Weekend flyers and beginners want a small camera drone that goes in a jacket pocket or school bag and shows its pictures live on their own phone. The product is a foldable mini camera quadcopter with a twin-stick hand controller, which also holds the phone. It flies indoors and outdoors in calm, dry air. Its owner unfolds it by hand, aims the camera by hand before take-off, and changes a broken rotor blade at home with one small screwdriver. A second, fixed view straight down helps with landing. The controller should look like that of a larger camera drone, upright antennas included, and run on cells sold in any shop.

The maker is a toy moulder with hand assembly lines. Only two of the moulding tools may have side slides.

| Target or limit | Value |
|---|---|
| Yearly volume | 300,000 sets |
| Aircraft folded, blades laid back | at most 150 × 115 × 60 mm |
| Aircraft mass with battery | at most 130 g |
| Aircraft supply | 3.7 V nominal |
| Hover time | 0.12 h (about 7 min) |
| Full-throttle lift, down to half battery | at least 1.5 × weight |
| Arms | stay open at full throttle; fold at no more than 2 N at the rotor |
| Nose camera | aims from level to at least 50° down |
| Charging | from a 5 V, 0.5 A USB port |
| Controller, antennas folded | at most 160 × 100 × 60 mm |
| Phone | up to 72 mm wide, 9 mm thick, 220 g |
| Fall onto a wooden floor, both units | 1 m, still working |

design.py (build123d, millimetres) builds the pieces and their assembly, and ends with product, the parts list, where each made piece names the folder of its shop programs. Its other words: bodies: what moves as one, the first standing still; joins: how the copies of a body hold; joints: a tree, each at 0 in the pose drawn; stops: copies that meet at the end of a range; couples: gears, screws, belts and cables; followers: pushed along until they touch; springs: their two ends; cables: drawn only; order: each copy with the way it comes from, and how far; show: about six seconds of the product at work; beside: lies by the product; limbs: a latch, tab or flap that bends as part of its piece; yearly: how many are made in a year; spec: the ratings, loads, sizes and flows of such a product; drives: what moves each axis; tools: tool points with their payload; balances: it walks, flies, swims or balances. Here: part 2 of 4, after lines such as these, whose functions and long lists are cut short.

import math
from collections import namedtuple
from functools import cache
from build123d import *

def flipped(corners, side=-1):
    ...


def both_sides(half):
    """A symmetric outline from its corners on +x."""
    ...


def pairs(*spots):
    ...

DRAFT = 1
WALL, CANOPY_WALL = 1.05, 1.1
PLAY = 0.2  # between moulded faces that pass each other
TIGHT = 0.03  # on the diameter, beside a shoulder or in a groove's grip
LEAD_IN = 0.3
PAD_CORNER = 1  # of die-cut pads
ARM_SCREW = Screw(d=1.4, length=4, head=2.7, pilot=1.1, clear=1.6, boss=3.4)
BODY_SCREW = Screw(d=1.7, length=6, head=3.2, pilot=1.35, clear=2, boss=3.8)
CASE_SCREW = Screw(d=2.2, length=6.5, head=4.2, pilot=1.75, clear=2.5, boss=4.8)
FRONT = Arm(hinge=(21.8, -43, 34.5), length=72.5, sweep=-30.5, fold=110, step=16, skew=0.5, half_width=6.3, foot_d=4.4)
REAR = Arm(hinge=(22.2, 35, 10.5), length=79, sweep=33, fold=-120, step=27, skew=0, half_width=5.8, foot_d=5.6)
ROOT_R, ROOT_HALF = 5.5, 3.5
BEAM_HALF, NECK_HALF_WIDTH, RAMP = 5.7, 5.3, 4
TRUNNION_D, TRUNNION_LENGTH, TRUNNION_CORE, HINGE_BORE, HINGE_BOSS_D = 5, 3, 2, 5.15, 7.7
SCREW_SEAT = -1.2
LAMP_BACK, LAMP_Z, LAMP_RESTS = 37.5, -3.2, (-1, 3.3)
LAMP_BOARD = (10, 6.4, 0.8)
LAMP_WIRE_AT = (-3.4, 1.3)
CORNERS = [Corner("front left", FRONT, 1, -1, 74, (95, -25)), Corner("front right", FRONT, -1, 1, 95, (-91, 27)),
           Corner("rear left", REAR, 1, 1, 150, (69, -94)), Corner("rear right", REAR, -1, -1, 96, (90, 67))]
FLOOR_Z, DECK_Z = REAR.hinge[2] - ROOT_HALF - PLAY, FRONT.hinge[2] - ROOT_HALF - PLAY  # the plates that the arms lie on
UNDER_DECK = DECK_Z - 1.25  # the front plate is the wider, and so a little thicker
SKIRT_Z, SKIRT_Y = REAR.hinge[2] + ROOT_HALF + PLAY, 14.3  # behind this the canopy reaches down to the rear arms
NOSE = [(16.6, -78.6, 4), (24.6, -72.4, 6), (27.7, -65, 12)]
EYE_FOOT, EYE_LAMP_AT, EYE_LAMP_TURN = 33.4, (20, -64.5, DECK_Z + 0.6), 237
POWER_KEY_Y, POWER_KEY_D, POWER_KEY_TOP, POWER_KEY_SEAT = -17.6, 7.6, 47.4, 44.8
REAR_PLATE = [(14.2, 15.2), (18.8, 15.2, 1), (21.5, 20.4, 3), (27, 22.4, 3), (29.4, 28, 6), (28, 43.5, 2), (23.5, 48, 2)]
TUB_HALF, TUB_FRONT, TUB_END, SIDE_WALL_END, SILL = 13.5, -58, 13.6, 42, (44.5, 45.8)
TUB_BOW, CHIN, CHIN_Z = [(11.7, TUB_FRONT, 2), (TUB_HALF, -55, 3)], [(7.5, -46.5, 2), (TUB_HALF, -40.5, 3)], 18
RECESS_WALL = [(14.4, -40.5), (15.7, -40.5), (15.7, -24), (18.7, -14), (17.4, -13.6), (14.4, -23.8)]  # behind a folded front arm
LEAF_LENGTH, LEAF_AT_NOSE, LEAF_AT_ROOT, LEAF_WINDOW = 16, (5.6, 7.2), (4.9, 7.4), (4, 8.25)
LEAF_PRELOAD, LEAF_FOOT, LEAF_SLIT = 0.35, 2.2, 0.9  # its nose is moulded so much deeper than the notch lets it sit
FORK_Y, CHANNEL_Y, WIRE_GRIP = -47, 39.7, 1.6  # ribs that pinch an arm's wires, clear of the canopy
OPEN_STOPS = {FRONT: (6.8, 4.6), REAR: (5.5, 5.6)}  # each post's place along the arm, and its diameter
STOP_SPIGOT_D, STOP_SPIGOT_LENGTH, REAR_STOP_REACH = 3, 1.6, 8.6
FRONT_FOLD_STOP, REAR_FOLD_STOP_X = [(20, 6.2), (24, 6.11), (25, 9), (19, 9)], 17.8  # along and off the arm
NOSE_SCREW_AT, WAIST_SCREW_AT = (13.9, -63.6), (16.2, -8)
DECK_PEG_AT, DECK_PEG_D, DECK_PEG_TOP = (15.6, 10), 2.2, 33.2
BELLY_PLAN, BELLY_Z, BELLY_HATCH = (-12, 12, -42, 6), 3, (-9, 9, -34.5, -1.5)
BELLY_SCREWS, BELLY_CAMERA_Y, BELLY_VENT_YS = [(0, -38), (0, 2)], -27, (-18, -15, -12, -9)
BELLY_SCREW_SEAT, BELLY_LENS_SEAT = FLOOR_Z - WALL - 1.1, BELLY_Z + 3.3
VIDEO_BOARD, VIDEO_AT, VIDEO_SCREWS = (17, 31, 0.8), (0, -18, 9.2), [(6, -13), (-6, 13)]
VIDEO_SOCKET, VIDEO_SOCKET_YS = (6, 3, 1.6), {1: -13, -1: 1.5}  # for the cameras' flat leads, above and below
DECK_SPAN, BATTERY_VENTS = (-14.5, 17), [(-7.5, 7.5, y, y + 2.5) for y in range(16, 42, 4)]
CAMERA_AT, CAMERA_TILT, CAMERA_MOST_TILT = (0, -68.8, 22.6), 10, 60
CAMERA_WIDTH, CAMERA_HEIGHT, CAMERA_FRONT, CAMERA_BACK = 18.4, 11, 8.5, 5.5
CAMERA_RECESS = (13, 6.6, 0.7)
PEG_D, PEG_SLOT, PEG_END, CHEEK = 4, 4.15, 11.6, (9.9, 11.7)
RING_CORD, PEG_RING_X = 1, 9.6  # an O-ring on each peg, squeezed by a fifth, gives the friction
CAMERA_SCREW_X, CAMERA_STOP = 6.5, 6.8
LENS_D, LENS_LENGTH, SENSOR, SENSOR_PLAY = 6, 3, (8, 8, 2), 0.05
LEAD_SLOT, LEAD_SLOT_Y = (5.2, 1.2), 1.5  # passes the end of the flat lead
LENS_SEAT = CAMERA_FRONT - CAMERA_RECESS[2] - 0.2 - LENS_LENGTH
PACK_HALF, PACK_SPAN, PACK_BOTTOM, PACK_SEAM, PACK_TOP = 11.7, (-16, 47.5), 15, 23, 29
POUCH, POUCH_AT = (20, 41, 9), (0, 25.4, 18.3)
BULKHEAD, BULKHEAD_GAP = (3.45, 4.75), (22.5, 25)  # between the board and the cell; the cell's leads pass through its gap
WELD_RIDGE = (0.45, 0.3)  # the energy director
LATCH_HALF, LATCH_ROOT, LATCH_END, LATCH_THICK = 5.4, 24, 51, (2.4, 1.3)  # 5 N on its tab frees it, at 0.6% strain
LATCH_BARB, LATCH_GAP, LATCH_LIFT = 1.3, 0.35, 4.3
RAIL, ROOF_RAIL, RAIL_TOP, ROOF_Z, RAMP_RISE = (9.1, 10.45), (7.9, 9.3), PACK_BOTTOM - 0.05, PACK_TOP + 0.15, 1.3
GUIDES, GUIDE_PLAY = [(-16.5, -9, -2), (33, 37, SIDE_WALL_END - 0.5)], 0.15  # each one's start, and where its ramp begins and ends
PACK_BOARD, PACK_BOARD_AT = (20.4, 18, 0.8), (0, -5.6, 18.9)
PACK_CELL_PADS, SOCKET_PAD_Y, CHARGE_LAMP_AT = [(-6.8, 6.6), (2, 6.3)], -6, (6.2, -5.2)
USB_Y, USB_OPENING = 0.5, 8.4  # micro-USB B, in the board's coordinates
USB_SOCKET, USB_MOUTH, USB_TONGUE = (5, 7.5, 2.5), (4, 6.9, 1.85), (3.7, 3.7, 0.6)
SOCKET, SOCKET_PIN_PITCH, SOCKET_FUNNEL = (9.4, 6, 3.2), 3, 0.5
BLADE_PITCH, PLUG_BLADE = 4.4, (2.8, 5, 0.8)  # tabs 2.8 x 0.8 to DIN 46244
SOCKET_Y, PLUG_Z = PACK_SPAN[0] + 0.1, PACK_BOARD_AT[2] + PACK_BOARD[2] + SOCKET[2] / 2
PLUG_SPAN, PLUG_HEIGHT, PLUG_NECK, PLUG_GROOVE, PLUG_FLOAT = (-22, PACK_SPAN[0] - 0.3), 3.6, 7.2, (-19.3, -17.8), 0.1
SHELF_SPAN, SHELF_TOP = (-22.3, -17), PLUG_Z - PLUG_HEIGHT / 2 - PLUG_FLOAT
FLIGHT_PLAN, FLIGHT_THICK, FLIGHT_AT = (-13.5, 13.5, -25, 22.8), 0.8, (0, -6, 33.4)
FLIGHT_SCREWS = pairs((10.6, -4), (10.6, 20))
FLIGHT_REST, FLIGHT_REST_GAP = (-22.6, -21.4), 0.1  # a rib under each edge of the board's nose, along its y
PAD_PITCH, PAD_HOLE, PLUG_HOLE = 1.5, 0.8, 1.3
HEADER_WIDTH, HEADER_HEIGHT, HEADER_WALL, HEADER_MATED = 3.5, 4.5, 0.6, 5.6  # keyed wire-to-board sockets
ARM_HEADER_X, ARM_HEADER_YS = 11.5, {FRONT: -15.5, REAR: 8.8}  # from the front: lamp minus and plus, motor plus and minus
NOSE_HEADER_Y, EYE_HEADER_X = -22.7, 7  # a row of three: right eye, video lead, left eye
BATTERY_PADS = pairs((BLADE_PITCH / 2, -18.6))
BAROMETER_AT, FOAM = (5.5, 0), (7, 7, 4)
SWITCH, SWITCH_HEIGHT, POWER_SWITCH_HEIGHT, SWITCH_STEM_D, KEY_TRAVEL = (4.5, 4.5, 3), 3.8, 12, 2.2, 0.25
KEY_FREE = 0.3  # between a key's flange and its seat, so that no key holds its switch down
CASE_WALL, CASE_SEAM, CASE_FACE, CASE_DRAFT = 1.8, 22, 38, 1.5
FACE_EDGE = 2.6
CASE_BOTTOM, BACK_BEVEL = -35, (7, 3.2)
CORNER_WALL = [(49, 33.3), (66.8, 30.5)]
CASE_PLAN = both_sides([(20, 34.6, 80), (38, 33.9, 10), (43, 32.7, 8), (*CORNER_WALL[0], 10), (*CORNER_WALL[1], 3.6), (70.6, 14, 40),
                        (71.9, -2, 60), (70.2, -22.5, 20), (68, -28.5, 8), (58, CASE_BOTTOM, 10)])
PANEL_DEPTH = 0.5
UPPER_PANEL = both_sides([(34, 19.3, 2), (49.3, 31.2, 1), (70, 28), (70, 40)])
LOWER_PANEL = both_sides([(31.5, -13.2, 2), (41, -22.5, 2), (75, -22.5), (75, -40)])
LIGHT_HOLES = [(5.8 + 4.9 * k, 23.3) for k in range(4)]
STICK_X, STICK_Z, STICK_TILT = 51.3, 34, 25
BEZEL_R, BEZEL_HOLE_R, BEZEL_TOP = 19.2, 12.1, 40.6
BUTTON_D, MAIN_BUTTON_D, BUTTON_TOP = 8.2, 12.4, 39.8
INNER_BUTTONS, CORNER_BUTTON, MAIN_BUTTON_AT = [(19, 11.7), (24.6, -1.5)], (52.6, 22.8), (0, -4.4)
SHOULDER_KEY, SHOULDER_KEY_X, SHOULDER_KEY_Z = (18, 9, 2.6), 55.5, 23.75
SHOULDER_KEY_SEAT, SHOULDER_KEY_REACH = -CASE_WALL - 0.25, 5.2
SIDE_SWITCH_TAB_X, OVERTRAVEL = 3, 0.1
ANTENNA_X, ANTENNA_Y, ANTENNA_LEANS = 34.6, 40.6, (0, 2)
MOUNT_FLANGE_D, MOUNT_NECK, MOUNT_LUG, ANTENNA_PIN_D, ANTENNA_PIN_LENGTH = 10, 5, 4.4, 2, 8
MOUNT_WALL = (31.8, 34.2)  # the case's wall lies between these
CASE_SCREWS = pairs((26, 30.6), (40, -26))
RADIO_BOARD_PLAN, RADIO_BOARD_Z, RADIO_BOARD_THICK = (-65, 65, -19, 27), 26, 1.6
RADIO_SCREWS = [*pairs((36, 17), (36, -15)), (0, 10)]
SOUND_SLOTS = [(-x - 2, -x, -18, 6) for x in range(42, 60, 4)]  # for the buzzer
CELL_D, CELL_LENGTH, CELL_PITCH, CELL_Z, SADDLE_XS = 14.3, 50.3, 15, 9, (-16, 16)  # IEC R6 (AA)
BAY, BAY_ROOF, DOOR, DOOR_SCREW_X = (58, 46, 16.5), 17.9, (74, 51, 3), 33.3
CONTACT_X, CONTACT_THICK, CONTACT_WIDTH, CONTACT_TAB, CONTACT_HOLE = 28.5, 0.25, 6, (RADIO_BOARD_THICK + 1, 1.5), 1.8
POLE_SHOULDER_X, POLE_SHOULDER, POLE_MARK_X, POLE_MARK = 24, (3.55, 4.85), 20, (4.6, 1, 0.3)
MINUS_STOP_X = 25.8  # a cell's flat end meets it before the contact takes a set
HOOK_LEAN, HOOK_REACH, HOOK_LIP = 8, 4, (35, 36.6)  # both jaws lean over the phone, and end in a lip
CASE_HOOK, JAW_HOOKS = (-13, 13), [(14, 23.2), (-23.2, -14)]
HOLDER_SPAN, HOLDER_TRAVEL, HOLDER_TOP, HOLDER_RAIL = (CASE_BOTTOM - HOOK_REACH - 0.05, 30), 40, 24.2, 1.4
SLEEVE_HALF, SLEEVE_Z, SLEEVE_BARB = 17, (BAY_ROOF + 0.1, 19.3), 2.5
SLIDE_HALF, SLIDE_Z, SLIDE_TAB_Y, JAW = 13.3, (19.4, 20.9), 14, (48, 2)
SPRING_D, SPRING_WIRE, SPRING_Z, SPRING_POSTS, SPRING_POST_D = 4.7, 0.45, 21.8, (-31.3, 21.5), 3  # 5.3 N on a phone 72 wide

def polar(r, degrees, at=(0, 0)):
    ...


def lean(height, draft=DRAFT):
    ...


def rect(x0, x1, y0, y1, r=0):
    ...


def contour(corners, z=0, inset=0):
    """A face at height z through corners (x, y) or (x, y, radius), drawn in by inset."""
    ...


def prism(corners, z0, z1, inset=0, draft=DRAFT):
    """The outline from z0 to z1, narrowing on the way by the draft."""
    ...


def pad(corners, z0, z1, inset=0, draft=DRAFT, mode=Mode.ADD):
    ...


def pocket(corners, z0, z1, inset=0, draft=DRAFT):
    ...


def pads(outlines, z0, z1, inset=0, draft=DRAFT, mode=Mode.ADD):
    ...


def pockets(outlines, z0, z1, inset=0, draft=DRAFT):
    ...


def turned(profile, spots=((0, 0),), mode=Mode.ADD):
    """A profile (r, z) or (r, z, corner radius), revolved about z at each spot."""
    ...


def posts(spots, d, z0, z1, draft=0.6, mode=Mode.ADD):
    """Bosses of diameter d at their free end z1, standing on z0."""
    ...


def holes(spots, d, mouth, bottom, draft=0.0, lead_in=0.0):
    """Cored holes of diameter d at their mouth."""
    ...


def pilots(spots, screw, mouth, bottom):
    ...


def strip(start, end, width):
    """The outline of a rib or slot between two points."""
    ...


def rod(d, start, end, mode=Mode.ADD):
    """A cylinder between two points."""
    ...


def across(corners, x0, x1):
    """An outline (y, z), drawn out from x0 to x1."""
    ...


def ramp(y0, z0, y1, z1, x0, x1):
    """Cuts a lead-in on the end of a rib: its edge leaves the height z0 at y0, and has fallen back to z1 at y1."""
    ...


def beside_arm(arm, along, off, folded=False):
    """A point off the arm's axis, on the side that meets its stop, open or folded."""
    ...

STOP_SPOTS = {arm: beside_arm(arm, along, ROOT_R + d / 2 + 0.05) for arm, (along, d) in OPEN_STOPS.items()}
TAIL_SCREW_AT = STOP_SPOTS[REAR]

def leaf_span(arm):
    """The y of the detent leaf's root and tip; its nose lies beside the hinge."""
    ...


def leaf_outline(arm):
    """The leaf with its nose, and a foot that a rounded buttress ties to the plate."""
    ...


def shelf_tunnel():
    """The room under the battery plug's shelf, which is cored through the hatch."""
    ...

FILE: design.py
def tub(wall=0):
    """The hull under the front plate, whose chin slopes back to the floor; with wall, the room in it, open above and behind."""
    end = TUB_END + 3 * wall
    levels = [(TUB_BOW, UNDER_DECK + 3 * wall), (TUB_BOW, CHIN_Z + wall / 2), (CHIN, FLOOR_Z - WALL + wall)]
    return Solid.make_loft([contour(both_sides([*bow, (TUB_HALF, end)]), z,
                                    wall + math.copysign(lean(UNDER_DECK - z), UNDER_DECK - z)).outer_wire()
                            for bow, z in levels], ruled=True)


def peg_slot():
    """Open at the top, across both cheeks."""
    with BuildPart() as slot:
        with BuildSketch(Plane.YZ):
            with Locations(CAMERA_AT[1:]):
                Circle(PEG_SLOT / 2)
                Polygon((-PEG_SLOT / 2, 0), (PEG_SLOT / 2, 0), (PEG_SLOT / 2 + 0.2, 10), (-PEG_SLOT / 2 - 0.2, 10), align=None)
        extrude(amount=CHEEK[1] + PLAY, both=True)
    return slot.part


def make_lower_shell():
    """The tub with the battery's runway, the plates that carry the arms, and the camera's cheeks"""
    under_floor = FLOOR_Z - WALL
    camera_y, camera_z = CAMERA_AT[1:]
    hatch, slot = rect(*BELLY_HATCH, 1.5), peg_slot()
    with BuildPart() as shell:
        add(tub())
        pad(both_sides([*NOSE, (29.7, -34.5, 2), (18.7, -27.5, 2), (19.6, -12, 20), (19.1, TUB_END)]), UNDER_DECK, DECK_Z)
        pad(both_sides([(TUB_HALF - 1, TUB_END - 1), (TUB_HALF - 1, TUB_END), (TUB_HALF + 0.2, TUB_END), *REAR_PLATE]), under_floor, FLOOR_Z)
        add(tub(WALL), mode=Mode.SUBTRACT)
        # Behind the tub the walls stand free, inside the canopy's skirt
        pads([rect(side * (TUB_HALF - 1.45), side * (TUB_HALF + 0.1), TUB_END - 0.55, SIDE_WALL_END) for side in (1, -1)], FLOOR_Z,
             PACK_SEAM + 1, draft=0.55)
        pads([rect(side * (TUB_HALF - 1.6), side * TUB_HALF, SIDE_WALL_END - 1, SILL[1]) for side in (1, -1)], FLOOR_Z, SKIRT_Z - 0.1)
        pad(rect(-TUB_HALF + 1.3, TUB_HALF - 1.3, *SILL), FLOOR_Z, RAIL_TOP - 0.1, draft=0.6)
        # A bulkhead at each side closes the skirt, and its foot stops the folded rear arm
        for reach, z0, z1, inset in ((19, UNDER_DECK, SKIRT_Z, 0), (REAR_FOLD_STOP_X, SKIRT_Z, FLOOR_Z, lean(UNDER_DECK - SKIRT_Z, 0.6))):
            pads([rect(side * (TUB_HALF - 0.8), side * (reach + inset), TUB_END - 1.7, TUB_END) for side in (1, -1)], z0, z1, inset, 0.6)
        # The battery's runway: two rails with a ramp at the mouth, tapered guides that centre nose and tail, and end stops
        for side in (1, -1):
            mouth, guide_x = REAR_PLATE[-1][1] - 0.2, PACK_HALF + GUIDE_PLAY - lean(PACK_SEAM - FLOOR_Z, 0.6)
            pad(rect(side * RAIL[0], side * RAIL[1], SHELF_SPAN[1] - 1, mouth), FLOOR_Z, RAIL_TOP, draft=0.6)
            ramp(SILL[1], RAIL_TOP, mouth, RAIL_TOP - RAMP_RISE, side * (RAIL[0] - 0.1), side * (RAIL[1] + 0.1))
            pads([flipped([(TUB_HALF - 0.7, start), (guide_x, start), (guide_x, bend), (TUB_HALF - 1.2, end), (TUB_HALF - 0.7, end)], side)
                  for start, bend, end in GUIDES], FLOOR_Z, PACK_SEAM + 0.5, draft=0.6)
        pads([rect(side * (RAIL[0] + 0.1), side * (TUB_HALF - 0.6), PACK_SPAN[0] - 1.25, PACK_SPAN[0] + 0.15) for side in (1, -1)], FLOOR_Z,
             PACK_SEAM + 1, draft=0.6)
        # Ribs that pinch the arms' wires, and the pegs that the deck is pressed on
        for way in (1, -1):
            pads([rect(side * (TUB_HALF - WALL + 0.02), side * (TUB_HALF - 0.02), FORK_Y + way * WIRE_GRIP / 2,
                       FORK_Y + way * (WIRE_GRIP / 2 + 1.8)) for side in (1, -1)], DECK_Z, FRONT.hinge[2] + 2.6, draft=0.6)
            pads([rect(side * (TUB_HALF - 0.5), side * (TUB_HALF + 2.4), CHANNEL_Y + way * (WIRE_GRIP / 2 - 0.1),
                       CHANNEL_Y + way * (WIRE_GRIP / 2 + 1.25)) for side in (1, -1)], FLOOR_Z, SKIRT_Z + 5, draft=0.6)
        turned([(0, DECK_Z), (DECK_PEG_D / 2, DECK_Z), (DECK_PEG_D / 2, DECK_PEG_TOP - LEAD_IN), (DECK_PEG_D / 2 - LEAD_IN, DECK_PEG_TOP),
                (0, DECK_PEG_TOP)], pairs(DECK_PEG_AT))
        # The lip that the nose of the canopy fits over
        lip = both_sides([(x, y, r) for x, y, r in NOSE] + [(28.3, -56)])
        pad(lip, DECK_Z, DECK_Z + 0.8, inset=CANOPY_WALL + 0.15)
        pocket([*lip[:3], (28.6, -50), (-28.6, -50), *lip[-3:]], DECK_Z + 1, DECK_Z, inset=CANOPY_WALL + WALL + 0.15)
        posts(pairs(*(polar(x, EYE_LAMP_TURN, EYE_LAMP_AT) for x in LAMP_RESTS)), 3, DECK_Z, EYE_LAMP_AT[2])
        # Camera cheeks, the gap that the camera drops through, and the stop for its lowest tilt
        for side in (1, -1):
            with BuildSketch(Plane.XY.offset(UNDER_DECK)):
                Polygon(*(c[:2] for c in rect(side * CHEEK[0], side * CHEEK[1], camera_y - 3.7, TUB_FRONT + 0.9)), align=None)
            extrude(amount=UNDER_DECK - camera_z + 4, dir=(0, 0, -1), taper=DRAFT)
        pocket(rect(-CHEEK[0], CHEEK[0], NOSE[0][1] - 1, TUB_FRONT - 0.3, 0.5), UNDER_DECK, DECK_Z + 1, draft=0)
        add(slot, mode=Mode.SUBTRACT)
        stop_y, tilt = camera_y + CAMERA_STOP, math.radians(CAMERA_MOST_TILT)
        stop_z = camera_z + (CAMERA_BACK - CAMERA_STOP * math.cos(tilt)) / math.sin(tilt)
        pads([rect(side * 2.6, side * 3.8, stop_y - 0.06, TUB_FRONT + 0.7) for side in (1, -1)], UNDER_DECK, stop_z + 0.03, draft=0.6)
        # Hinges: a bearing in a boss under the plate, and a detent leaf in a window
        for arm, plate, under in ((FRONT, DECK_Z, UNDER_DECK), (REAR, FLOOR_Z, under_floor)):
            (x, y, z), (root_y, tip), leaf = arm.hinge, leaf_span(arm), leaf_outline(arm)
            posts(pairs((x, y)), HINGE_BOSS_D, under, plate + PLAY - TRUNNION_LENGTH)
            holes(pairs((x, y)), HINGE_BORE, plate, plate + PLAY - TRUNNION_LENGTH, lead_in=LEAD_IN)
            window = rect(x - LEAF_WINDOW[0], x - LEAF_WINDOW[1], root_y, tip + LEAF_SLIT, 0.4)
            pockets([window, flipped(window)], plate, under, draft=0)
            pads([leaf, flipped(leaf)], under, z - 0.2, inset=-0.03, draft=0.6)
        pads([RECESS_WALL, flipped(RECESS_WALL)], DECK_Z, FRONT.hinge[2] + BEAM_HALF - 0.6, draft=0.6)
        # A rib on each of these walls backs the flight board's nose while its plugs are pushed in
        rest = rect(TUB_HALF - WALL + 0.02, RECESS_WALL[0][0] + 0.5, *(FLIGHT_AT[1] + y for y in FLIGHT_REST))
        pads([rest, flipped(rest)], DECK_Z, FLIGHT_AT[2] - FLIGHT_REST_GAP, draft=0.6)
        # A folded front arm meets a lug on the plate's edge; an open one, a post whose spigot the canopy holds
        lug = [beside_arm(FRONT, *corner, folded=True) for corner in FRONT_FOLD_STOP]
        pads([lug, flipped(lug)], UNDER_DECK, DECK_Z)
        post_r, spigot_r, shoulder = OPEN_STOPS[FRONT][1] / 2, STOP_SPIGOT_D / 2, FRONT.hinge[2] + ROOT_HALF
        top = shoulder + PLAY + STOP_SPIGOT_LENGTH
        turned([(0, DECK_Z), (post_r + 0.04, DECK_Z), (post_r - 0.04, shoulder), (spigot_r, shoulder), (spigot_r - 0.02, top - LEAD_IN),
                (spigot_r - LEAD_IN, top), (0, top)], pairs(STOP_SPOTS[FRONT]))
        holes(pairs(STOP_SPOTS[FRONT]), 2.2, UNDER_DECK, shoulder - 1.5, 0.6)
        # An open rear arm meets the wing of the tail screw's post
        along, d = OPEN_STOPS[REAR]
        wing = [beside_arm(REAR, x, ROOT_R + off)
                for x, off in ((along, -0.02), (REAR_STOP_REACH, -0.02), (REAR_STOP_REACH - 0.6, 4), (along, 4))]
        pads([wing, flipped(wing)], FLOOR_Z, SKIRT_Z, draft=0.6)
        posts(pairs(TAIL_SCREW_AT), d - 0.2, FLOOR_Z, SKIRT_Z)
        holes(pairs(TAIL_SCREW_AT), BODY_SCREW.head + 0.45, under_floor, SKIRT_Z - 1.5, 0.6)
        holes(pairs(TAIL_SCREW_AT), BODY_SCREW.clear, SKIRT_Z, SKIRT_Z - 1.5)
        holes(pairs(NOSE_SCREW_AT, WAIST_SCREW_AT), BODY_SCREW.clear, DECK_Z, UNDER_DECK)
        # Vents under the battery, the hatch under the belly cover, and that cover's two screws
        pockets([hatch, *(rect(*vent, 1) for vent in BATTERY_VENTS)], FLOOR_Z, under_floor, draft=0)
        posts(BELLY_SCREWS, BODY_SCREW.boss, FLOOR_Z, under_floor + BODY_SCREW.length + 0.4)
        pilots(BELLY_SCREWS, BODY_SCREW, under_floor, under_floor + BODY_SCREW.length - 0.5)
        # A shelf bridges the hatch, and two jaws on it take the battery plug by its grooves
        pad(rect(-RAIL[1] - 0.05, RAIL[1] + 0.05, *SHELF_SPAN), under_floor, SHELF_TOP, draft=0.6)
        add(shelf_tunnel(), mode=Mode.SUBTRACT)
        jaw_top, (front, back) = SHELF_TOP + PLUG_HEIGHT, PLUG_GROOVE
        for side in (1, -1):
            pad(rect(side * (PLUG_NECK / 2 + PLUG_FLOAT), side * (RAIL[1] - 0.1), front + 0.05, back - 0.05), SHELF_TOP, jaw_top, draft=0.6)
            for face, way in ((front, 1), (back, -1)):
                ramp(face + way * 0.4, jaw_top, face, jaw_top - 0.6, side * (PLUG_NECK / 2 - 0.1), side * RAIL[1])
    return shell.part


def on_flight_board(x, y):
    return FLIGHT_AT[0] + x, FLIGHT_AT[1] + y


def make_deck():
    """Roofs the battery, carries the flight board and keeps the battery plug down. It is pressed on two pegs, and the waist screws
    clamp its ears"""
    (x, y), (peg_x, peg_y), (front, back) = WAIST_SCREW_AT, DECK_PEG_AT, DECK_SPAN
    spots, finger = [on_flight_board(*spot) for spot in FLIGHT_SCREWS], sum(PLUG_GROOVE) / 2
    ears = [corner for at, reach in ((y, x + 2.1), (peg_y, peg_x + 2.2))
            for corner in ((TUB_HALF, at - 2.6), (reach, at - 2.6, 1.5), (reach, at + 2.6, 1.5), (TUB_HALF, at + 2.6))]
    with BuildPart() as deck:
        pad(both_sides([(3.2, finger - 1.2, 0.5), (3.2, front, 1), (TUB_HALF, front, 1), *ears, (TUB_HALF, back, 1)]), DECK_Z, DECK_Z + WALL)
        for side in (1, -1):
            pad(rect(side * ROOF_RAIL[0], side * ROOF_RAIL[1], front + 0.5, back - 0.1), DECK_Z, ROOF_Z)
            ramp(back - 4, ROOF_Z, back, ROOF_Z + RAMP_RISE, side * (ROOF_RAIL[0] - 0.1), side * (ROOF_RAIL[1] + 0.1))
        pad(rect(-2.8, 2.8, finger - 0.65, finger + 0.65), DECK_Z, SHELF_TOP + PLUG_HEIGHT + 2 * PLUG_FLOAT, draft=0.6)
        posts(spots, ARM_SCREW.boss, DECK_Z + WALL, FLIGHT_AT[2])
        posts(spots, ARM_SCREW.boss - 0.2, DECK_Z, DECK_Z - 0.8)
        pilots(spots, ARM_SCREW, FLIGHT_AT[2], DECK_Z - 0.8)
        posts(pairs(DECK_PEG_AT), DECK_PEG_D + 1.9, DECK_Z + WALL, DECK_PEG_TOP)
        holes(pairs(DECK_PEG_AT), DECK_PEG_D - TIGHT, DECK_Z, DECK_PEG_TOP, lead_in=LEAD_IN)
        holes(pairs(WAIST_SCREW_AT), BODY_SCREW.clear, DECK_Z, DECK_Z + WALL)
        pocket(rect(-7, 7, front + 4, back - 3, 2), DECK_Z, DECK_Z + WALL)
    return deck.part


def video_screw_spots():
    return [(VIDEO_AT[0] + x, VIDEO_AT[1] + y) for x, y in VIDEO_SCREWS]


def make_belly_cover():
    """A vented tray for the video board and the downward camera"""
    top, floor = FLOOR_Z - WALL, BELLY_Z + WALL
    with BuildPart() as cover:
        pad(rect(*BELLY_PLAN, 4), top, BELLY_Z, draft=12)
        pocket(rect(*BELLY_PLAN, 4), top, floor, inset=WALL, draft=12)
        posts(BELLY_SCREWS, BODY_SCREW.head + 3, floor, top)
        holes(BELLY_SCREWS, BODY_SCREW.head + 0.35, BELLY_Z, BELLY_SCREW_SEAT, DRAFT)
        holes(BELLY_SCREWS, BODY_SCREW.clear, top, BELLY_SCREW_SEAT)
        posts(video_screw_spots(), ARM_SCREW.boss, floor, VIDEO_AT[2])
        pilots(video_screw_spots(), ARM_SCREW, VIDEO_AT[2], VIDEO_AT[2] - ARM_SCREW.length)
        # The camera sits on a ring, and four lugs clock its square holder
        at, half, lug_top = (0, BELLY_CAMERA_Y), SENSOR[0] / 2 + SENSOR_PLAY, BELLY_LENS_SEAT + 1
        posts([at], LENS_D + 2.3, floor, BELLY_LENS_SEAT)
        pads([strip(polar(half - 0.8, way, at), polar(half + 1.2, way, at), 3.4) for way in range(0, 360, 90)], floor, lug_top)
        pocket(rect(-half, half, BELLY_CAMERA_Y - half, BELLY_CAMERA_Y + half), BELLY_LENS_SEAT, lug_top, draft=-2)
        holes([at], LENS_D + 0.1, BELLY_LENS_SEAT, BELLY_Z, 0.6, 0.2)
        with BuildSketch(Plane.XY.offset(BELLY_Z)):
            with Locations([(0, y) for y in BELLY_VENT_YS]):
                SlotOverall(14, 1.4)
        extrude(amount=WALL, mode=Mode.SUBTRACT)
    return cover.part


def key(d, top, seat, dome, underside):
    """A round button, whose flange lies a little under seat. underside: its profile, from the axis out to the flange."""
    r, seat = d / 2, seat - KEY_FREE
    with BuildPart() as button:
        with BuildSketch(Plane.XZ):
            with BuildLine():
                edge = (r - lean(top - seat), top - dome)
                Polyline((0, top), *underside, (r + 1.1, seat - WALL), (r + 1.1, seat), (r, seat), edge)
                TangentArc((0, top), edge, tangent=(1, 0))
            make_face()
        revolve(axis=Axis.Z)
    return button.part


def power_symbol(r, z):
    """The broken ring and bar that are sunk into a power button, down to z."""
    with BuildSketch(Plane.XY.offset(z)) as symbol:
        Circle(r)
        Circle(0.7 * r, mode=Mode.SUBTRACT)
        Rectangle(r, r, align=(Align.CENTER, Align.MIN), mode=Mode.SUBTRACT)
        with Locations((0, 0.55 * r)):
            SlotOverall(1.2 * r, 0.3 * r, rotation=90)
    return symbol.sketch


def make_power_key():
    """Pressed home on the tall stem of its switch; the canopy keeps it captive by its flange."""
    stem_top, under, r = FLIGHT_AT[2] + FLIGHT_THICK + POWER_SWITCH_HEIGHT, POWER_KEY_SEAT - KEY_FREE - WALL, (SWITCH_STEM_D - TIGHT) / 2
    with BuildPart() as button:
        add(key(POWER_KEY_D, POWER_KEY_TOP, POWER_KEY_SEAT, 0.3, [(0, stem_top), (r, stem_top), (r, under + LEAD_IN), (r + LEAD_IN, under)]))
        extrude(power_symbol(2.4, POWER_KEY_TOP - 0.35), 1, mode=Mode.SUBTRACT)
    return button.part


# ---- Camera

def camera_half(depth, end_wall):
    """A cup from the seam to depth, with half of each peg."""
    outline = rect(-CAMERA_WIDTH / 2, CAMERA_WIDTH / 2, -CAMERA_HEIGHT / 2, CAMERA_HEIGHT / 2, 2)
    with BuildPart() as half:
        pad(outline, 0, depth, draft=0.6)
        fillet(half.edges().group_by(Axis.Z)[-1 if depth > 0 else 0], 0.5)
        rod(PEG_D, (-PEG_END, 0, 0), (PEG_END, 0, 0))
        split(bisect_by=Plane.XY, keep=Keep.TOP if depth > 0 else Keep.BOTTOM)
        pocket(outline, 0, depth - math.copysign(end_wall, depth), inset=WALL, draft=0.6)
    return half.part


def make_camera_front():
    width, height, deep = CAMERA_RECESS
    wall = CAMERA_FRONT - deep - WALL
    with BuildPart() as front:
        add(camera_half(CAMERA_FRONT, deep + WALL))
        pocket(rect(-width / 2, width / 2, -height / 2, height / 2, 0.8), CAMERA_FRONT, CAMERA_FRONT - deep, draft=5)
        posts(pairs((CAMERA_SCREW_X, 0)), ARM_SCREW.boss + 0.2, wall, 0)
        pilots(pairs((CAMERA_SCREW_X, 0)), ARM_SCREW, 0, ARM_SCREW.length + SCREW_SEAT + 1)
        pad(rect(-CAMERA_SCREW_X, CAMERA_SCREW_X, -1.2, 1.2), wall, LENS_SEAT)
        # Four ribs clock the sensor's square holder
        pads([rect(x - 0.5, x + 0.5, way * (SENSOR[1] / 2 + SENSOR_PLAY), way * (CAMERA_HEIGHT / 2 - 0.6)) for x in (3, -3) for way in (1, -1)],
             wall, LENS_SEAT - SENSOR[2], draft=0.6)
        holes([(0, 0)], LENS_D + 0.1, LENS_SEAT, CAMERA_FRONT, 0.6, 0.2)
    return front.part


def make_camera_back():
    """With a slot for the flat lead"""
    with BuildPart() as back:
        add(camera_half(-CAMERA_BACK, WALL))
        posts(pairs((CAMERA_SCREW_X, 0)), ARM_SCREW.head + 2.2, -CAMERA_BACK + WALL, 0)
        holes(pairs((CAMERA_SCREW_X, 0)), ARM_SCREW.head + 0.35, -CAMERA_BACK, SCREW_SEAT, 0.6)
        holes(pairs((CAMERA_SCREW_X, 0)), ARM_SCREW.clear, 0, SCREW_SEAT)
        with BuildSketch(Plane.XY.offset(-CAMERA_BACK)):
            with Locations((0, LEAD_SLOT_Y)):
                RectangleRounded(*LEAD_SLOT, 0.4)
        extrude(amount=WALL, mode=Mode.SUBTRACT)
    return back.part


def make_camera_module():
    """The sensor's holder lies under z = 0, and the lens barrel above."""
    with BuildPart() as module:
        Box(*SENSOR, align=(Align.CENTER, Align.CENTER, Align.MAX))
        turned([(0, 0), (LENS_D / 2, 0), (LENS_D / 2, LENS_LENGTH, 0.3), (1.8, LENS_LENGTH), (1, LENS_LENGTH - 0.6),
                (0, LENS_LENGTH - 0.3)])
    return module.part


def o_ring(bore):
    with BuildPart() as ring:
        Torus((bore + RING_CORD) / 2, RING_CORD / 2)
    return ring.part


def make_video_board():
    with BuildPart() as board:
        with BuildSketch():
            RectangleRounded(*VIDEO_BOARD[:2], 1)
            with Locations(VIDEO_SCREWS):
                Circle(ARM_SCREW.clear / 2, mode=Mode.SUBTRACT)
        extrude(amount=VIDEO_BOARD[2])
        for y, size in ((3, (12, 11, 1.8)), (-6.5, (6, 6, 1)), (VIDEO_SOCKET_YS[1], VIDEO_SOCKET)):  # radio can, encoder, socket
            with Locations((0, y, VIDEO_BOARD[2])):
                Box(*size, align=(Align.CENTER, Align.CENTER, Align.MIN))
        with Locations((0, VIDEO_SOCKET_YS[-1], 0)):
            Box(*VIDEO_SOCKET, align=(Align.CENTER, Align.CENTER, Align.MAX))
    return board.part


# ---- Battery pack

def pack_half(z):
    outline = rect(-PACK_HALF, PACK_HALF, *PACK_SPAN, 1.6)
    with BuildPart() as half:
        pad(outline, PACK_SEAM, z, draft=0.6)
        chamfer(half.edges().group_by(Axis.Z)[-1 if z > PACK_SEAM else 0], 0.4)
        pocket(outline, PACK_SEAM, z + math.copysign(WALL, PACK_SEAM - z), inset=WALL, draft=0.6)
    return half.part


def pack_mouths():
    """Notches in the tray's walls: the power socket ahead, the charging socket at the side, the latch behind."""
    board_top, usb_y = PACK_BOARD_AT[2] + PACK_BOARD[2], PACK_BOARD_AT[1] + USB_Y
    return [prism(rect(-SOCKET[0] / 2 - 0.12, SOCKET[0] / 2 + 0.12, PACK_SPAN[0] - 1, PACK_SPAN[0] + 1.5), PACK_SEAM, board_top - PLAY),
            prism(rect(PACK_HALF - 1.5, PACK_HALF + 1, usb_y - USB_OPENING / 2, usb_y + USB_OPENING / 2), PACK_SEAM, board_top - 0.4),
            prism(rect(-LATCH_HALF - 1.05, LATCH_HALF + 1.05, PACK_SPAN[1] - 1.5, LATCH_END + 1), PACK_SEAM, PACK_BOTTOM + WALL)]


def pack_board_rests():
    return pairs(*((PACK_BOARD[0] / 2 - 1.2, PACK_BOARD_AT[1] + way * (PACK_BOARD[1] / 2 - 1.2)) for way in (1, -1)))

def make_battery_tray():
    floor, catch, (thick, thin) = PACK_BOTTOM + WALL, SILL[0] - LATCH_GAP, LATCH_THICK
    board_top, board_front = PACK_BOARD_AT[2] + PACK_BOARD[2], PACK_BOARD_AT[1] - PACK_BOARD[1] / 2
    with BuildPart() as tray:
        add(pack_half(PACK_BOTTOM))
        add(pack_mouths(), mode=Mode.SUBTRACT)
        pads([rect(side * 6.5, side * 7.5, POUCH_AT[1] - 17, POUCH_AT[1] + 17) for side in (1, -1)], floor, POUCH_AT[2])
        # The latch: a tapered tongue on a thick root, with a barb behind the body's sill and a ribbed thumb tab
        pockets([rect(side * LATCH_HALF, side * (LATCH_HALF + 0.9), LATCH_ROOT, PACK_SPAN[1] + 1) for side in (1, -1)], floor + 0.1,
                PACK_BOTTOM, draft=0)
        add(across([(LATCH_ROOT - 7, floor), (LATCH_ROOT - 2, PACK_BOTTOM + thick), (LATCH_ROOT, PACK_BOTTOM + thick), (LATCH_ROOT, floor)],
                   -7, 7))
        with BuildSketch(Plane.YZ):
            Polygon((LATCH_ROOT, PACK_BOTTOM + thick), (LATCH_ROOT, PACK_BOTTOM), (catch - 4, PACK_BOTTOM),
                    (catch - 0.6, PACK_BOTTOM - LATCH_BARB), (catch, PACK_BOTTOM - LATCH_BARB), (catch, PACK_BOTTOM),
                    (LATCH_END, PACK_BOTTOM), (LATCH_END, PACK_BOTTOM + thin), (SILL[1], PACK_BOTTOM + thin), align=None)
            with Locations([(LATCH_END - back, PACK_BOTTOM) for back in (0.6, 2.1)]):
                Trapezoid(1.1, 0.4, 60, rotation=180, align=(Align.CENTER, Align.MIN))
        extrude(amount=LATCH_HALF, both=True)
        # The board lies on four posts between ribs. The bulkhead takes the plug's push, and keeps board and cell apart
        posts(pack_board_rests(), 1.4, floor, PACK_BOARD_AT[2])
        for side in (1, -1):
            pads([rect(side * 5.4, side * 6.6, PACK_SPAN[0] + 0.6, board_front),
                  *(rect(side * PACK_BOARD[0] / 2, side * (PACK_HALF - 0.6), y - 0.6, y + 0.6) for y in (-10.7, 0))], floor, board_top)
        pad(rect(0.6 - PACK_HALF, PACK_HALF - 0.6, *BULKHEAD), floor, BULKHEAD_GAP[0], draft=0.6)
    return tray.part


def weld_ridge(start, end):
    """A length of the energy director, under the lid's rim."""
    (width, height), way = WELD_RIDGE, Vector(end) - Vector(start)
    section = Plane((*start, PACK_SEAM), x_dir=Vector(0, 0, 1).cross(way), z_dir=way) * contour([(-width / 2, 0), (width / 2, 0), (0, -height)])
    return Solid.extrude(section, way)


def make_battery_lid():
    """It leaves the cell room to swell. The ridges under its rim are drawn as moulded: the ultrasonic weld melts them into the tray's
    rim, and the posts then stand just clear of the board."""
    rim_x, front, back = PACK_HALF - WALL / 2, PACK_SPAN[0] + WALL / 2, PACK_SPAN[1] - WALL / 2
    usb_y, usb_half = PACK_BOARD_AT[1] + USB_Y, USB_OPENING / 2 + 0.4
    with BuildPart() as lid:
        add(pack_half(PACK_TOP))
        pad(rect(-LATCH_HALF - 0.85, LATCH_HALF + 0.85, PACK_SPAN[1] - WALL, PACK_SPAN[1]), PACK_SEAM, PACK_BOTTOM + 3.3, draft=0.6)
        posts(pack_board_rests(), 1.4, PACK_TOP - WALL, PACK_BOARD_AT[2] + PACK_BOARD[2] + 0.1)
        pad(rect(0.6 - PACK_HALF, PACK_HALF - 0.6, *BULKHEAD), PACK_TOP - WALL, BULKHEAD_GAP[1], draft=0.6)
        # Ribs that run on into the tray, and locate it for the weld
        inner_x, inner_y = PACK_HALF - WALL, PACK_SPAN[0] + WALL
        for reach, z0, z1 in ((0.4, PACK_TOP - WALL, PACK_SEAM), (-0.05, PACK_SEAM, PACK_SEAM - 1.3)):
            for side in (1, -1):
                pads([rect(side * (inner_x - 1.3), side * (inner_x + reach), -11.3, -10.1),
                      rect(side * 5.4, side * 6.6, inner_y - reach, inner_y + 1.3)], z0, z1, draft=0.6)
        add([weld_ridge((x, y0), (x, y1))
             for x, y0, y1 in ((-rim_x, front + 1, back - 1), (rim_x, front + 1, usb_y - usb_half), (rim_x, usb_y + usb_half, back - 1))])
        add([weld_ridge((side * x, y), (side * (rim_x - 1), y)) for x, y in ((SOCKET[0] / 2 + 0.5, front), (LATCH_HALF + 1.5, back))
             for side in (1, -1)])
        holes([(CHARGE_LAMP_AT[0], PACK_BOARD_AT[1] + CHARGE_LAMP_AT[1])], 1.6, PACK_TOP, PACK_TOP - WALL)
    return lid.part


def make_pouch_cell():
    with BuildPart() as cell:
        Box(*POUCH, align=(Align.CENTER, Align.CENTER, Align.MIN))
        fillet(cell.edges().filter_by(Axis.Y), 2)
    return cell.part


def tapered(x, z, rows):
    """A bar along y, centred on x and z, through rows (y, width, height)."""
    return Solid.make_loft([Wire.make_polygon([(x + u, y, z + v) for u, v, _ in rect(*centred(size))]) for y, *size in rows], ruled=True)


def make_battery_socket():
    """Stands on the pack's board, with its mouth on y = 0 and a funnel before each slot."""
    width, depth, height = PLUG_BLADE[0] + 0.3, PLUG_BLADE[1], PLUG_BLADE[2] + 0.04
    slot = [(0, width + 2 * SOCKET_FUNNEL, height + 2 * SOCKET_FUNNEL), (0.9, width, height), (depth, width, height)]
    with BuildPart() as socket:
        Box(*SOCKET, align=(Align.CENTER, Align.MIN, Align.MIN))
        add([tapered(side * BLADE_PITCH / 2, SOCKET[2] / 2, slot) for side in (1, -1)], mode=Mode.SUBTRACT)
        posts(pairs((SOCKET_PIN_PITCH / 2, PACK_BOARD_AT[1] + SOCKET_PAD_Y - SOCKET_Y)), PLUG_HOLE - 0.2, 0, -PACK_BOARD[2] - 0.8, draft=0)
    return socket.part


def make_usb_socket():
    """Stands on the pack's board, with its mouth on x = 0, toward +x."""
    with BuildPart() as socket:
        Box(*USB_SOCKET, align=(Align.MAX, Align.CENTER, Align.MIN))
        with Locations((0, 0, USB_SOCKET[2] / 2)):
            Box(*USB_MOUTH, align=(Align.MAX, Align.CENTER, Align.CENTER), mode=Mode.SUBTRACT)
        with Locations((-0.8, 0, USB_SOCKET[2] / 2)):
            Box(*USB_TONGUE, align=(Align.MAX, Align.CENTER, Align.CENTER))
    return socket.part


def make_battery_plug():
    """A panel plug on two leads, with a groove in each side; its pointed blades lie on z = 0, toward the tail."""
    (width, length, thick), face = PLUG_BLADE, PLUG_SPAN[1]
    blade = [(face, width, thick), (face + length - 0.8, width, thick), (face + length, width - 1, thick - 0.5)]
    with BuildPart() as plug:
        pad(rect(-SOCKET[0] / 2, SOCKET[0] / 2, *PLUG_SPAN), -PLUG_HEIGHT / 2, PLUG_HEIGHT / 2, draft=0)
        pockets([rect(side * PLUG_NECK / 2, side * SOCKET[0], *PLUG_GROOVE) for side in (1, -1)], -PLUG_HEIGHT, PLUG_HEIGHT, draft=0)
        add([tapered(side * BLADE_PITCH / 2, 0, blade) for side in (1, -1)])
    return plug.part


# ---- Keyed sockets on the flight board, and the plugs of the leads; x runs along their poles

def poles(count):
    return [((k - (count - 1) / 2) * PAD_PITCH, 0) for k in range(count)]


def header_outline(count):
    return rect(*centred(((count + 1) * PAD_PITCH, HEADER_WIDTH)))


def header(count):
    with BuildPart() as socket:
        pad(header_outline(count), 0, HEADER_HEIGHT, draft=0)
        pocket(header_outline(count), HEADER_HEIGHT, 1, inset=HEADER_WALL, draft=0)
        pocket(rect(-0.5, 0.5, 0, HEADER_WIDTH), HEADER_HEIGHT, 2, draft=0)
        posts(poles(count), PAD_HOLE - 0.25, 0, -FLIGHT_THICK - 0.6, draft=0)
    return socket.part


def lead_plug(count):
    with BuildPart() as plug:
        pad(header_outline(count), 1, HEADER_HEIGHT + 0.1, inset=HEADER_WALL - TIGHT / 2, draft=0)
        pad(rect(-0.4, 0.4, 0, HEADER_WIDTH / 2), 2.2, HEADER_HEIGHT + 0.1, draft=0)
        pad(header_outline(count), HEADER_HEIGHT + 0.1, HEADER_MATED, draft=0)
    return plug.part


# ---- Bare circuit boards, with their undersides on z = 0

def bare_board(plan, thick, corner, bores):
    with BuildPart() as board:
        with BuildSketch():
            with Locations(((plan[0] + plan[1]) / 2, (plan[2] + plan[3]) / 2)):
                RectangleRounded(plan[1] - plan[0], plan[3] - plan[2], corner)
            for spots, d in bores:
                with Locations(spots):
                    Circle(d / 2, mode=Mode.SUBTRACT)
        extrude(amount=thick)
    return board.part


def centred(size):
    return -size[0] / 2, size[0] / 2, -size[1] / 2, size[1] / 2


ARM_HEADERS = [Location((corner.side * ARM_HEADER_X, ARM_HEADER_YS[corner.arm], 0), (0, 0, 90)) for corner in CORNERS]
VIDEO_HEADER, EYE_HEADERS = Pos(0, NOSE_HEADER_Y), [Pos(side * EYE_HEADER_X, NOSE_HEADER_Y) for side in (1, -1)]
LAMP_PADS = [(LAMP_WIRE_AT[0], way * LAMP_WIRE_AT[1]) for way in (1, -1)]
SOCKET_PADS = pairs((SOCKET_PIN_PITCH / 2, SOCKET_PAD_Y))


def header_pads(frame, count):
    return [tuple((frame * Pos(*pole)).position)[:2] for pole in poles(count)]


def make_flight_board():
    pins = [pin for frames, count in (([*ARM_HEADERS, VIDEO_HEADER], 4), (EYE_HEADERS, 2)) for frame in frames
            for pin in header_pads(frame, count)]
    return bare_board(FLIGHT_PLAN, FLIGHT_THICK, 2, [(FLIGHT_SCREWS, ARM_SCREW.clear), (pins, PAD_HOLE), (BATTERY_PADS, PLUG_HOLE)])


def make_battery_board():
    return bare_board(centred(PACK_BOARD), PACK_BOARD[2], 1, [(PACK_CELL_PADS + SOCKET_PADS, PLUG_HOLE)])


def make_lamp_board():
    return bare_board(centred(LAMP_BOARD), LAMP_BOARD[2], 1, [(LAMP_PADS, PAD_HOLE)])


def make_barometer_foam():
    """Open-cell foam keeps the rotors' draught off the barometer."""
    with BuildPart() as foam:
        with BuildSketch():
            RectangleRounded(*FOAM[:2], PAD_CORNER)
        extrude(amount=FOAM[2])
    return foam.part


def make_switch():
    with BuildPart() as body:
        Box(*SWITCH, align=(Align.CENTER, Align.CENTER, Align.MIN))
        holes([(0, 0)], SWITCH_STEM_D + 0.1, SWITCH[2], 1.5 - KEY_TRAVEL)
    return body.part


def make_side_switch():
    """Hangs under the board, which lies on +y, by its leads and by two solder tabs of its frame."""
    with BuildPart() as body:
        add(make_switch())
        with Locations([(x, SWITCH[1] / 2, SWITCH[2] / 2) for x in (SIDE_SWITCH_TAB_X, -SIDE_SWITCH_TAB_X)]):
            Box(1.6, 0.25, 1.6, align=(Align.CENTER, Align.MAX, Align.CENTER))
    return body.part


def make_switch_stem(height=SWITCH_HEIGHT):
    with BuildPart() as stem:
        rod(SWITCH_STEM_D, (0, 0, 1.5), (0, 0, height))
    return stem.part


def tapping_screw(screw):
    """A pan head with a cross recess; its origin is under the head."""
    d, head_r, high = screw.d, screw.head / 2, 0.83 * screw.d
    with BuildPart() as part:
        turned([(0, -screw.length), (0.1 * d, -screw.length), (d / 2, 0.8 * d - screw.length), (d / 2, 0), (head_r, 0),
                (head_r, 0.58 * high), (0.7 * head_r, high), (0, high)])
        with Locations((0, 0, high)):
            for turn in (0, 90):
                Box(1.1 * d, 0.25 * d, 1.2 * high, rotation=(0, 0, turn), mode=Mode.SUBTRACT)
    return part.part


# ---- Hand controller

RADIO_BOARD_TOP = RADIO_BOARD_Z + RADIO_BOARD_THICK
BUTTON_SPOTS = pairs(*INNER_BUTTONS, CORNER_BUTTON)
CELL_YS = (-CELL_PITCH, 0, CELL_PITCH)
PLUS_WAYS = (1, -1, 1)  # along x, for each cell
CONTACT_SPOTS = pairs(*((CONTACT_X, y) for y in CELL_YS))


def shoulder_key_plane(side):
    """On the outside of the case's corner wall, with z outward and y up."""
    (x0, y0), (x1, y1) = CORNER_WALL
    outward = Vector(side * (y0 - y1), x1 - x0, 0).normalized()
    at = (side * SHOULDER_KEY_X, y0 + (y1 - y0) * (SHOULDER_KEY_X - x0) / (x1 - x0), SHOULDER_KEY_Z)
    return Plane(at, x_dir=Vector(0, 0, 1).cross(outward), z_dir=outward)


def behind_key(side, half, near, far):
    """An outline square to the corner wall, between two places on a shoulder key's z."""
    return [tuple(shoulder_key_plane(side).from_local_coords((x, 0, z)))[:2] for x, z, _ in rect(-half, half, near, far)]


def hook_bounds(span, face, way, bottom, top):
    return prism(rect(*span, face - way * 0.8, face + way * (HOOK_REACH + 0.5)), bottom, top, draft=0.6)


def hook(span, face, way, bottom):
    """A seat for a rubber pad that leans over the phone, and the lip above it. It stands on y = face, and looks along way."""
    foot, (lip, top) = HOLDER_TOP + PLAY, HOOK_LIP
    below = [(0, bottom)] if bottom < foot else []
    run = [(-1, bottom), *below, (0.1, foot), (0.1 + lean(lip - foot, HOOK_LEAN), lip), (HOOK_REACH, lip + 0.4), (HOOK_REACH - 0.05, top, 0.5),
           (-1, top)]
    return across([(face + way * out, *rest) for out, *rest in run], span[0] - 1, span[1] + 1) & hook_bounds(span, face, way, bottom, top)


def face_skin(wall=0):
    """The face shell as one solid; with wall, the room in it."""
    with BuildPart() as skin:
        pad(CASE_PLAN, CASE_SEAM, CASE_FACE - wall, wall, CASE_DRAFT)
        fillet(skin.edges().group_by(Axis.Z)[-1], FACE_EDGE - wall)
    return skin.part


def back_skin(wall=0):
    """The back shell as one solid, with a wide bevel for the fingers; with wall, the room in it."""
    high, wide = BACK_BEVEL
    levels = [(CASE_SEAM, wall), (high + 0.2 * wall, wall + lean(CASE_SEAM - high, CASE_DRAFT)), (wall, wide + 0.7 * wall)]
    return Solid.make_loft([contour(CASE_PLAN, z, inset).outer_wire() for z, inset in levels], ruled=True)


def case_notches(up):
    """Notches in a shell's rim, for the shoulder keys, the antenna mounts and the phone holder."""
    width, height, _ = SHOULDER_KEY
    notches = []
    for side in (1, -1):
        notches.append(prism(behind_key(side, width / 2 + 0.3, -3.2, 1), CASE_SEAM, SHOULDER_KEY_Z + up * (height / 2 + PLAY)))
        x = side * ANTENNA_X
        notches.append(prism(rect(x - MOUNT_NECK / 2 - 0.05, x + MOUNT_NECK / 2 + 0.05, MOUNT_WALL[0] - 0.3, MOUNT_WALL[1] + 1), CASE_SEAM,
                             CASE_SEAM + up * MOUNT_NECK / 2))
    half, depth = SLEEVE_HALF + 0.3, HOLDER_TOP + PLAY if up > 0 else BAY_ROOF
    return notches + [prism(rect(-half, half, CASE_BOTTOM - 1, CASE_BOTTOM + CASE_WALL + 0.5), CASE_SEAM, depth)]


def make_face_shell():
    under_face, sticks = CASE_FACE - CASE_WALL, pairs((STICK_X, 0))
    skin, room = face_skin(), face_skin(CASE_WALL)
    with BuildPart() as shell:
        add(skin)
        turned([(0, under_face), (BEZEL_R, under_face), (BEZEL_R, CASE_FACE - 0.6), (BEZEL_HOLE_R + 1.3, BEZEL_TOP, 1), (0, BEZEL_TOP)],
               sticks)
        add(room, mode=Mode.SUBTRACT)
        turned([(0, under_face - 0.1), (BEZEL_R - 1.8, under_face - 0.1), (BEZEL_HOLE_R + 1.4, BEZEL_TOP - 2.2),
                (BEZEL_HOLE_R, BEZEL_TOP - 0.7), (BEZEL_HOLE_R, BEZEL_TOP), (0, BEZEL_TOP)], sticks, Mode.SUBTRACT)
        pockets([UPPER_PANEL, LOWER_PANEL], CASE_FACE, CASE_FACE - PANEL_DEPTH, draft=25)
        holes(pairs(CORNER_BUTTON), BUTTON_D + 2 * PLAY, CASE_FACE, under_face, lead_in=0.2)
        holes(pairs(*INNER_BUTTONS), BUTTON_D + 2 * PLAY, CASE_FACE, under_face, lead_in=0.7)
        holes([MAIN_BUTTON_AT], MAIN_BUTTON_D + 2 * PLAY, CASE_FACE, under_face, lead_in=0.7)
        holes(LIGHT_HOLES, 1.8, CASE_FACE, under_face)
        add(case_notches(1), mode=Mode.SUBTRACT)
        add(hook(CASE_HOOK, CASE_BOTTOM, -1, HOLDER_TOP + PLAY))  # the phone holder's fixed jaw
        # Posts for the board and for the rear shell, and ribs over the phone holder's rails
        posts(RADIO_SCREWS, BODY_SCREW.boss + 0.4, under_face, RADIO_BOARD_TOP)
        pilots(RADIO_SCREWS, BODY_SCREW, RADIO_BOARD_TOP, RADIO_BOARD_TOP + BODY_SCREW.length + 0.5)
        posts(CASE_SCREWS, CASE_SCREW.boss, under_face + 0.3, CASE_SEAM - 0.6)
        pads([rect(x - 2.7, x + 2.7, y - 0.5, y + 2.7) for x, y in CASE_SCREWS[:2]], under_face + 0.3, CASE_SEAM, draft=0.6)
        pilots(CASE_SCREWS, CASE_SCREW, CASE_SEAM - 0.6, under_face - 0.5)
        pads([rect(side * (half - HOLDER_RAIL), side * half, CASE_BOTTOM + 1.5, RADIO_BOARD_PLAN[2] - 1.5)
              for side in (1, -1) for half in (SLEEVE_HALF, SLIDE_HALF)], under_face + 0.3, HOLDER_TOP + PLAY, draft=0.6)
    return shell.part


def make_back_shell():
    """With the bay for three AA cells, and the track of the phone holder on its roof"""
    wall, door_posts, track = BAY_ROOF - BAY[2], pairs((DOOR_SCREW_X, 0)), SLEEVE_HALF + SLEEVE_BARB + PLAY
    skin, hollow, (mark, stroke, sunk) = back_skin(), back_skin(CASE_WALL), POLE_MARK
    key_stop, switch_back = SHOULDER_KEY_SEAT - WALL - KEY_TRAVEL - OVERTRAVEL, -SHOULDER_KEY_REACH - SWITCH_HEIGHT - 0.05
    under_key, under_switch = SHOULDER_KEY_Z - SHOULDER_KEY[1] / 2 - 1.8, SHOULDER_KEY_Z - SWITCH[1] / 2 - 0.5
    with BuildPart() as room:
        add(hollow)
        pocket(rect(*centred(DOOR), 3), 0, DOOR[2] + wall, inset=-wall - PLAY)
        pocket(rect(*centred(BAY), 1), 0, BAY_ROOF, inset=-wall - lean(BAY[2]))
        posts(CASE_SCREWS, CASE_SCREW.head + 3.2, 0, CASE_SEAM, mode=Mode.SUBTRACT)
        posts(door_posts, BODY_SCREW.boss, 0, DOOR[2] + BODY_SCREW.length + 1, mode=Mode.SUBTRACT)
        pockets([rect(side * 8, side * 9.5, CASE_BOTTOM, -BAY[1] / 2 - 0.5) for side in (1, -1)], 0, BAY_ROOF, draft=0.6)
        pockets([rect(side * (track - 0.2), side * (track + 1.5), CASE_BOTTOM, -BAY[1] / 2 - 0.5) for side in (1, -1)], 0,
                BAY_ROOF, draft=0.6)
        pockets([behind_key(side, 0.9, 1, switch_back - 2.4) for side in (1, -1)], 0, under_key, draft=0.6)
    with BuildPart() as shell:
        add(skin)
        add(room.part, mode=Mode.SUBTRACT)
        # A stepped rib stops each shoulder key just past its click, and backs its switch
        pads([behind_key(side, 0.7, key_stop, switch_back - 2.2) for side in (1, -1)], under_key, under_switch, draft=0.6)
        pads([behind_key(side, 0.65, switch_back, switch_back - 2.1) for side in (1, -1)], under_switch, SHOULDER_KEY_Z + 1, draft=2)
        pocket(rect(*centred(DOOR), 3), 0, DOOR[2], inset=-PLAY)
        pocket(rect(*centred(BAY), 1), 0, BAY[2], inset=-lean(BAY[2]))
        pads([rect(x - 0.65, x + 0.65, -BAY[1] / 2 - 0.5, BAY[1] / 2 + 0.5) for x in SADDLE_XS], BAY[2], CELL_Z + 3.3)
        for y in CELL_YS:
            rod(CELL_D + 0.3, (-CELL_LENGTH / 2, y, CELL_Z), (CELL_LENGTH / 2, y, CELL_Z), Mode.SUBTRACT)
        # The poles are marked over each cell. Two shoulders pass its plus cap, and keep a flat end 0.3 off that contact;
        # two at its minus end stop it when it is pushed in, or when the controller falls
        for y, plus in zip(CELL_YS, PLUS_WAYS):
            for end, x in ((plus, POLE_SHOULDER_X), (-plus, MINUS_STOP_X)):
                pads([rect(end * x, end * (BAY[0] / 2 + 0.6), y + side * POLE_SHOULDER[0], y + side * POLE_SHOULDER[1])
                      for side in (1, -1)], BAY[2], CELL_Z - 3, draft=0.6)
                with BuildSketch(Plane.XZ.offset(-y)):
                    Polygon(*flipped([(x, CELL_Z - 1), (x, CELL_Z - 3.2), (x + 1.5, CELL_Z - 3.2)], end), align=None)
                extrude(amount=POLE_SHOULDER[1], both=True, mode=Mode.SUBTRACT)
            with BuildSketch(Plane.XY.offset(BAY[2])):
                with Locations(pairs((POLE_MARK_X, y))):
                    Rectangle(mark, stroke)
                with Locations((plus * POLE_MARK_X, y)):
                    Rectangle(stroke, mark)
            extrude(amount=sunk, mode=Mode.SUBTRACT)
        # The outer edge of each contact's slot backs it, and keeps the cell's push off its solder joint
        pockets([rect(x + math.copysign(CONTACT_THICK / 2 + 0.05, x), x - math.copysign(5, x), y - CONTACT_WIDTH / 2 - 0.4,
                      y + CONTACT_WIDTH / 2 + 0.4) for x, y in CONTACT_SPOTS], BAY[2], BAY_ROOF, draft=0)
        pads([rect(side * track, side * (track + 1.3), CASE_BOTTOM + 1.2, BAY[1] / 2 + 1) for side in (1, -1)], BAY_ROOF, CASE_SEAM - 1)
        posts([(0, SPRING_POSTS[1])], SPRING_POST_D - 0.08, BAY_ROOF, RADIO_BOARD_Z - 0.4)
        pilots(door_posts, BODY_SCREW, DOOR[2], DOOR[2] + BODY_SCREW.length - 0.4)
        holes(CASE_SCREWS, CASE_SCREW.head + 0.8, 0, CASE_SEAM - 2, 0.6)
        holes(CASE_SCREWS, CASE_SCREW.boss + 0.15, CASE_SEAM, CASE_SEAM - 0.6)
        holes(CASE_SCREWS, CASE_SCREW.clear, CASE_SEAM, CASE_SEAM - 2)
        pockets([rect(*slot, 0.9) for slot in SOUND_SLOTS], 0, CASE_WALL, draft=0)
        add(case_notches(-1), mode=Mode.SUBTRACT)
    return shell.part


def make_battery_door():
    """A shallow tray, held by two screws"""
    outline, spots = rect(*centred(DOOR), 3), pairs((DOOR_SCREW_X, 0))
    with BuildPart() as door:
        pad(outline, 0.1, DOOR[2])
        pocket(outline, DOOR[2], 1.6, inset=1.5)
        posts(spots, BODY_SCREW.head + 2.8, 1.6, DOOR[2])
        holes(spots, BODY_SCREW.head + 0.35, 0.1, 1.7)
        holes(spots, BODY_SCREW.clear, DOOR[2], 1.7)
    return door.part


def face_key(d):
    """Hollow, with a stem that stands on its switch."""
    seat, foot, roof, stem = CASE_FACE - CASE_WALL, RADIO_BOARD_TOP + SWITCH_HEIGHT, BUTTON_TOP - 1.6, SWITCH_STEM_D / 2
    return key(d, BUTTON_TOP, seat, 0.7,
               [(0, foot), (stem - 0.1, foot), (stem + 0.1, roof), (d / 2 - 1.3, roof), (d / 2 - 1.2, seat - KEY_FREE - WALL)])


def make_button():
    return face_key(BUTTON_D)


def make_main_button():
    with BuildPart() as button:
        add(face_key(MAIN_BUTTON_D))
        extrude(power_symbol(4, BUTTON_TOP - 0.68), 1, mode=Mode.SUBTRACT)
    return button.part


def make_shoulder_key():
    """Its z points out of the case, from the outside of the wall."""
    width, height, proud = SHOULDER_KEY
    outline, seat = rect(*centred(SHOULDER_KEY), 1.5), SHOULDER_KEY_SEAT
    with BuildPart() as cap:
        pad(outline, seat, proud)
        with BuildSketch(Plane.XZ):
            with BuildLine():
                crown = ThreePointArc((-width / 2 - 0.1, proud - 0.7), (0, proud - 0.05), (width / 2 + 0.1, proud - 0.7))
                Polyline(crown @ 0, (-width / 2 - 0.1, proud + 1), (width / 2 + 0.1, proud + 1), crown @ 1)
            make_face()
        extrude(amount=height, both=True, mode=Mode.SUBTRACT)
        pad(rect(-width / 4, width / 4, -height / 2 - 1.3, height / 2 + 1.3, 0.5), seat - WALL, seat, draft=0)
        pad(outline, seat - WALL, seat, draft=0)
        pocket(outline, seat - WALL, proud - 1.8, inset=1.2)
        posts([(0, 0)], SWITCH_STEM_D, proud - 1.8, -SHOULDER_KEY_REACH)
    return cap.part
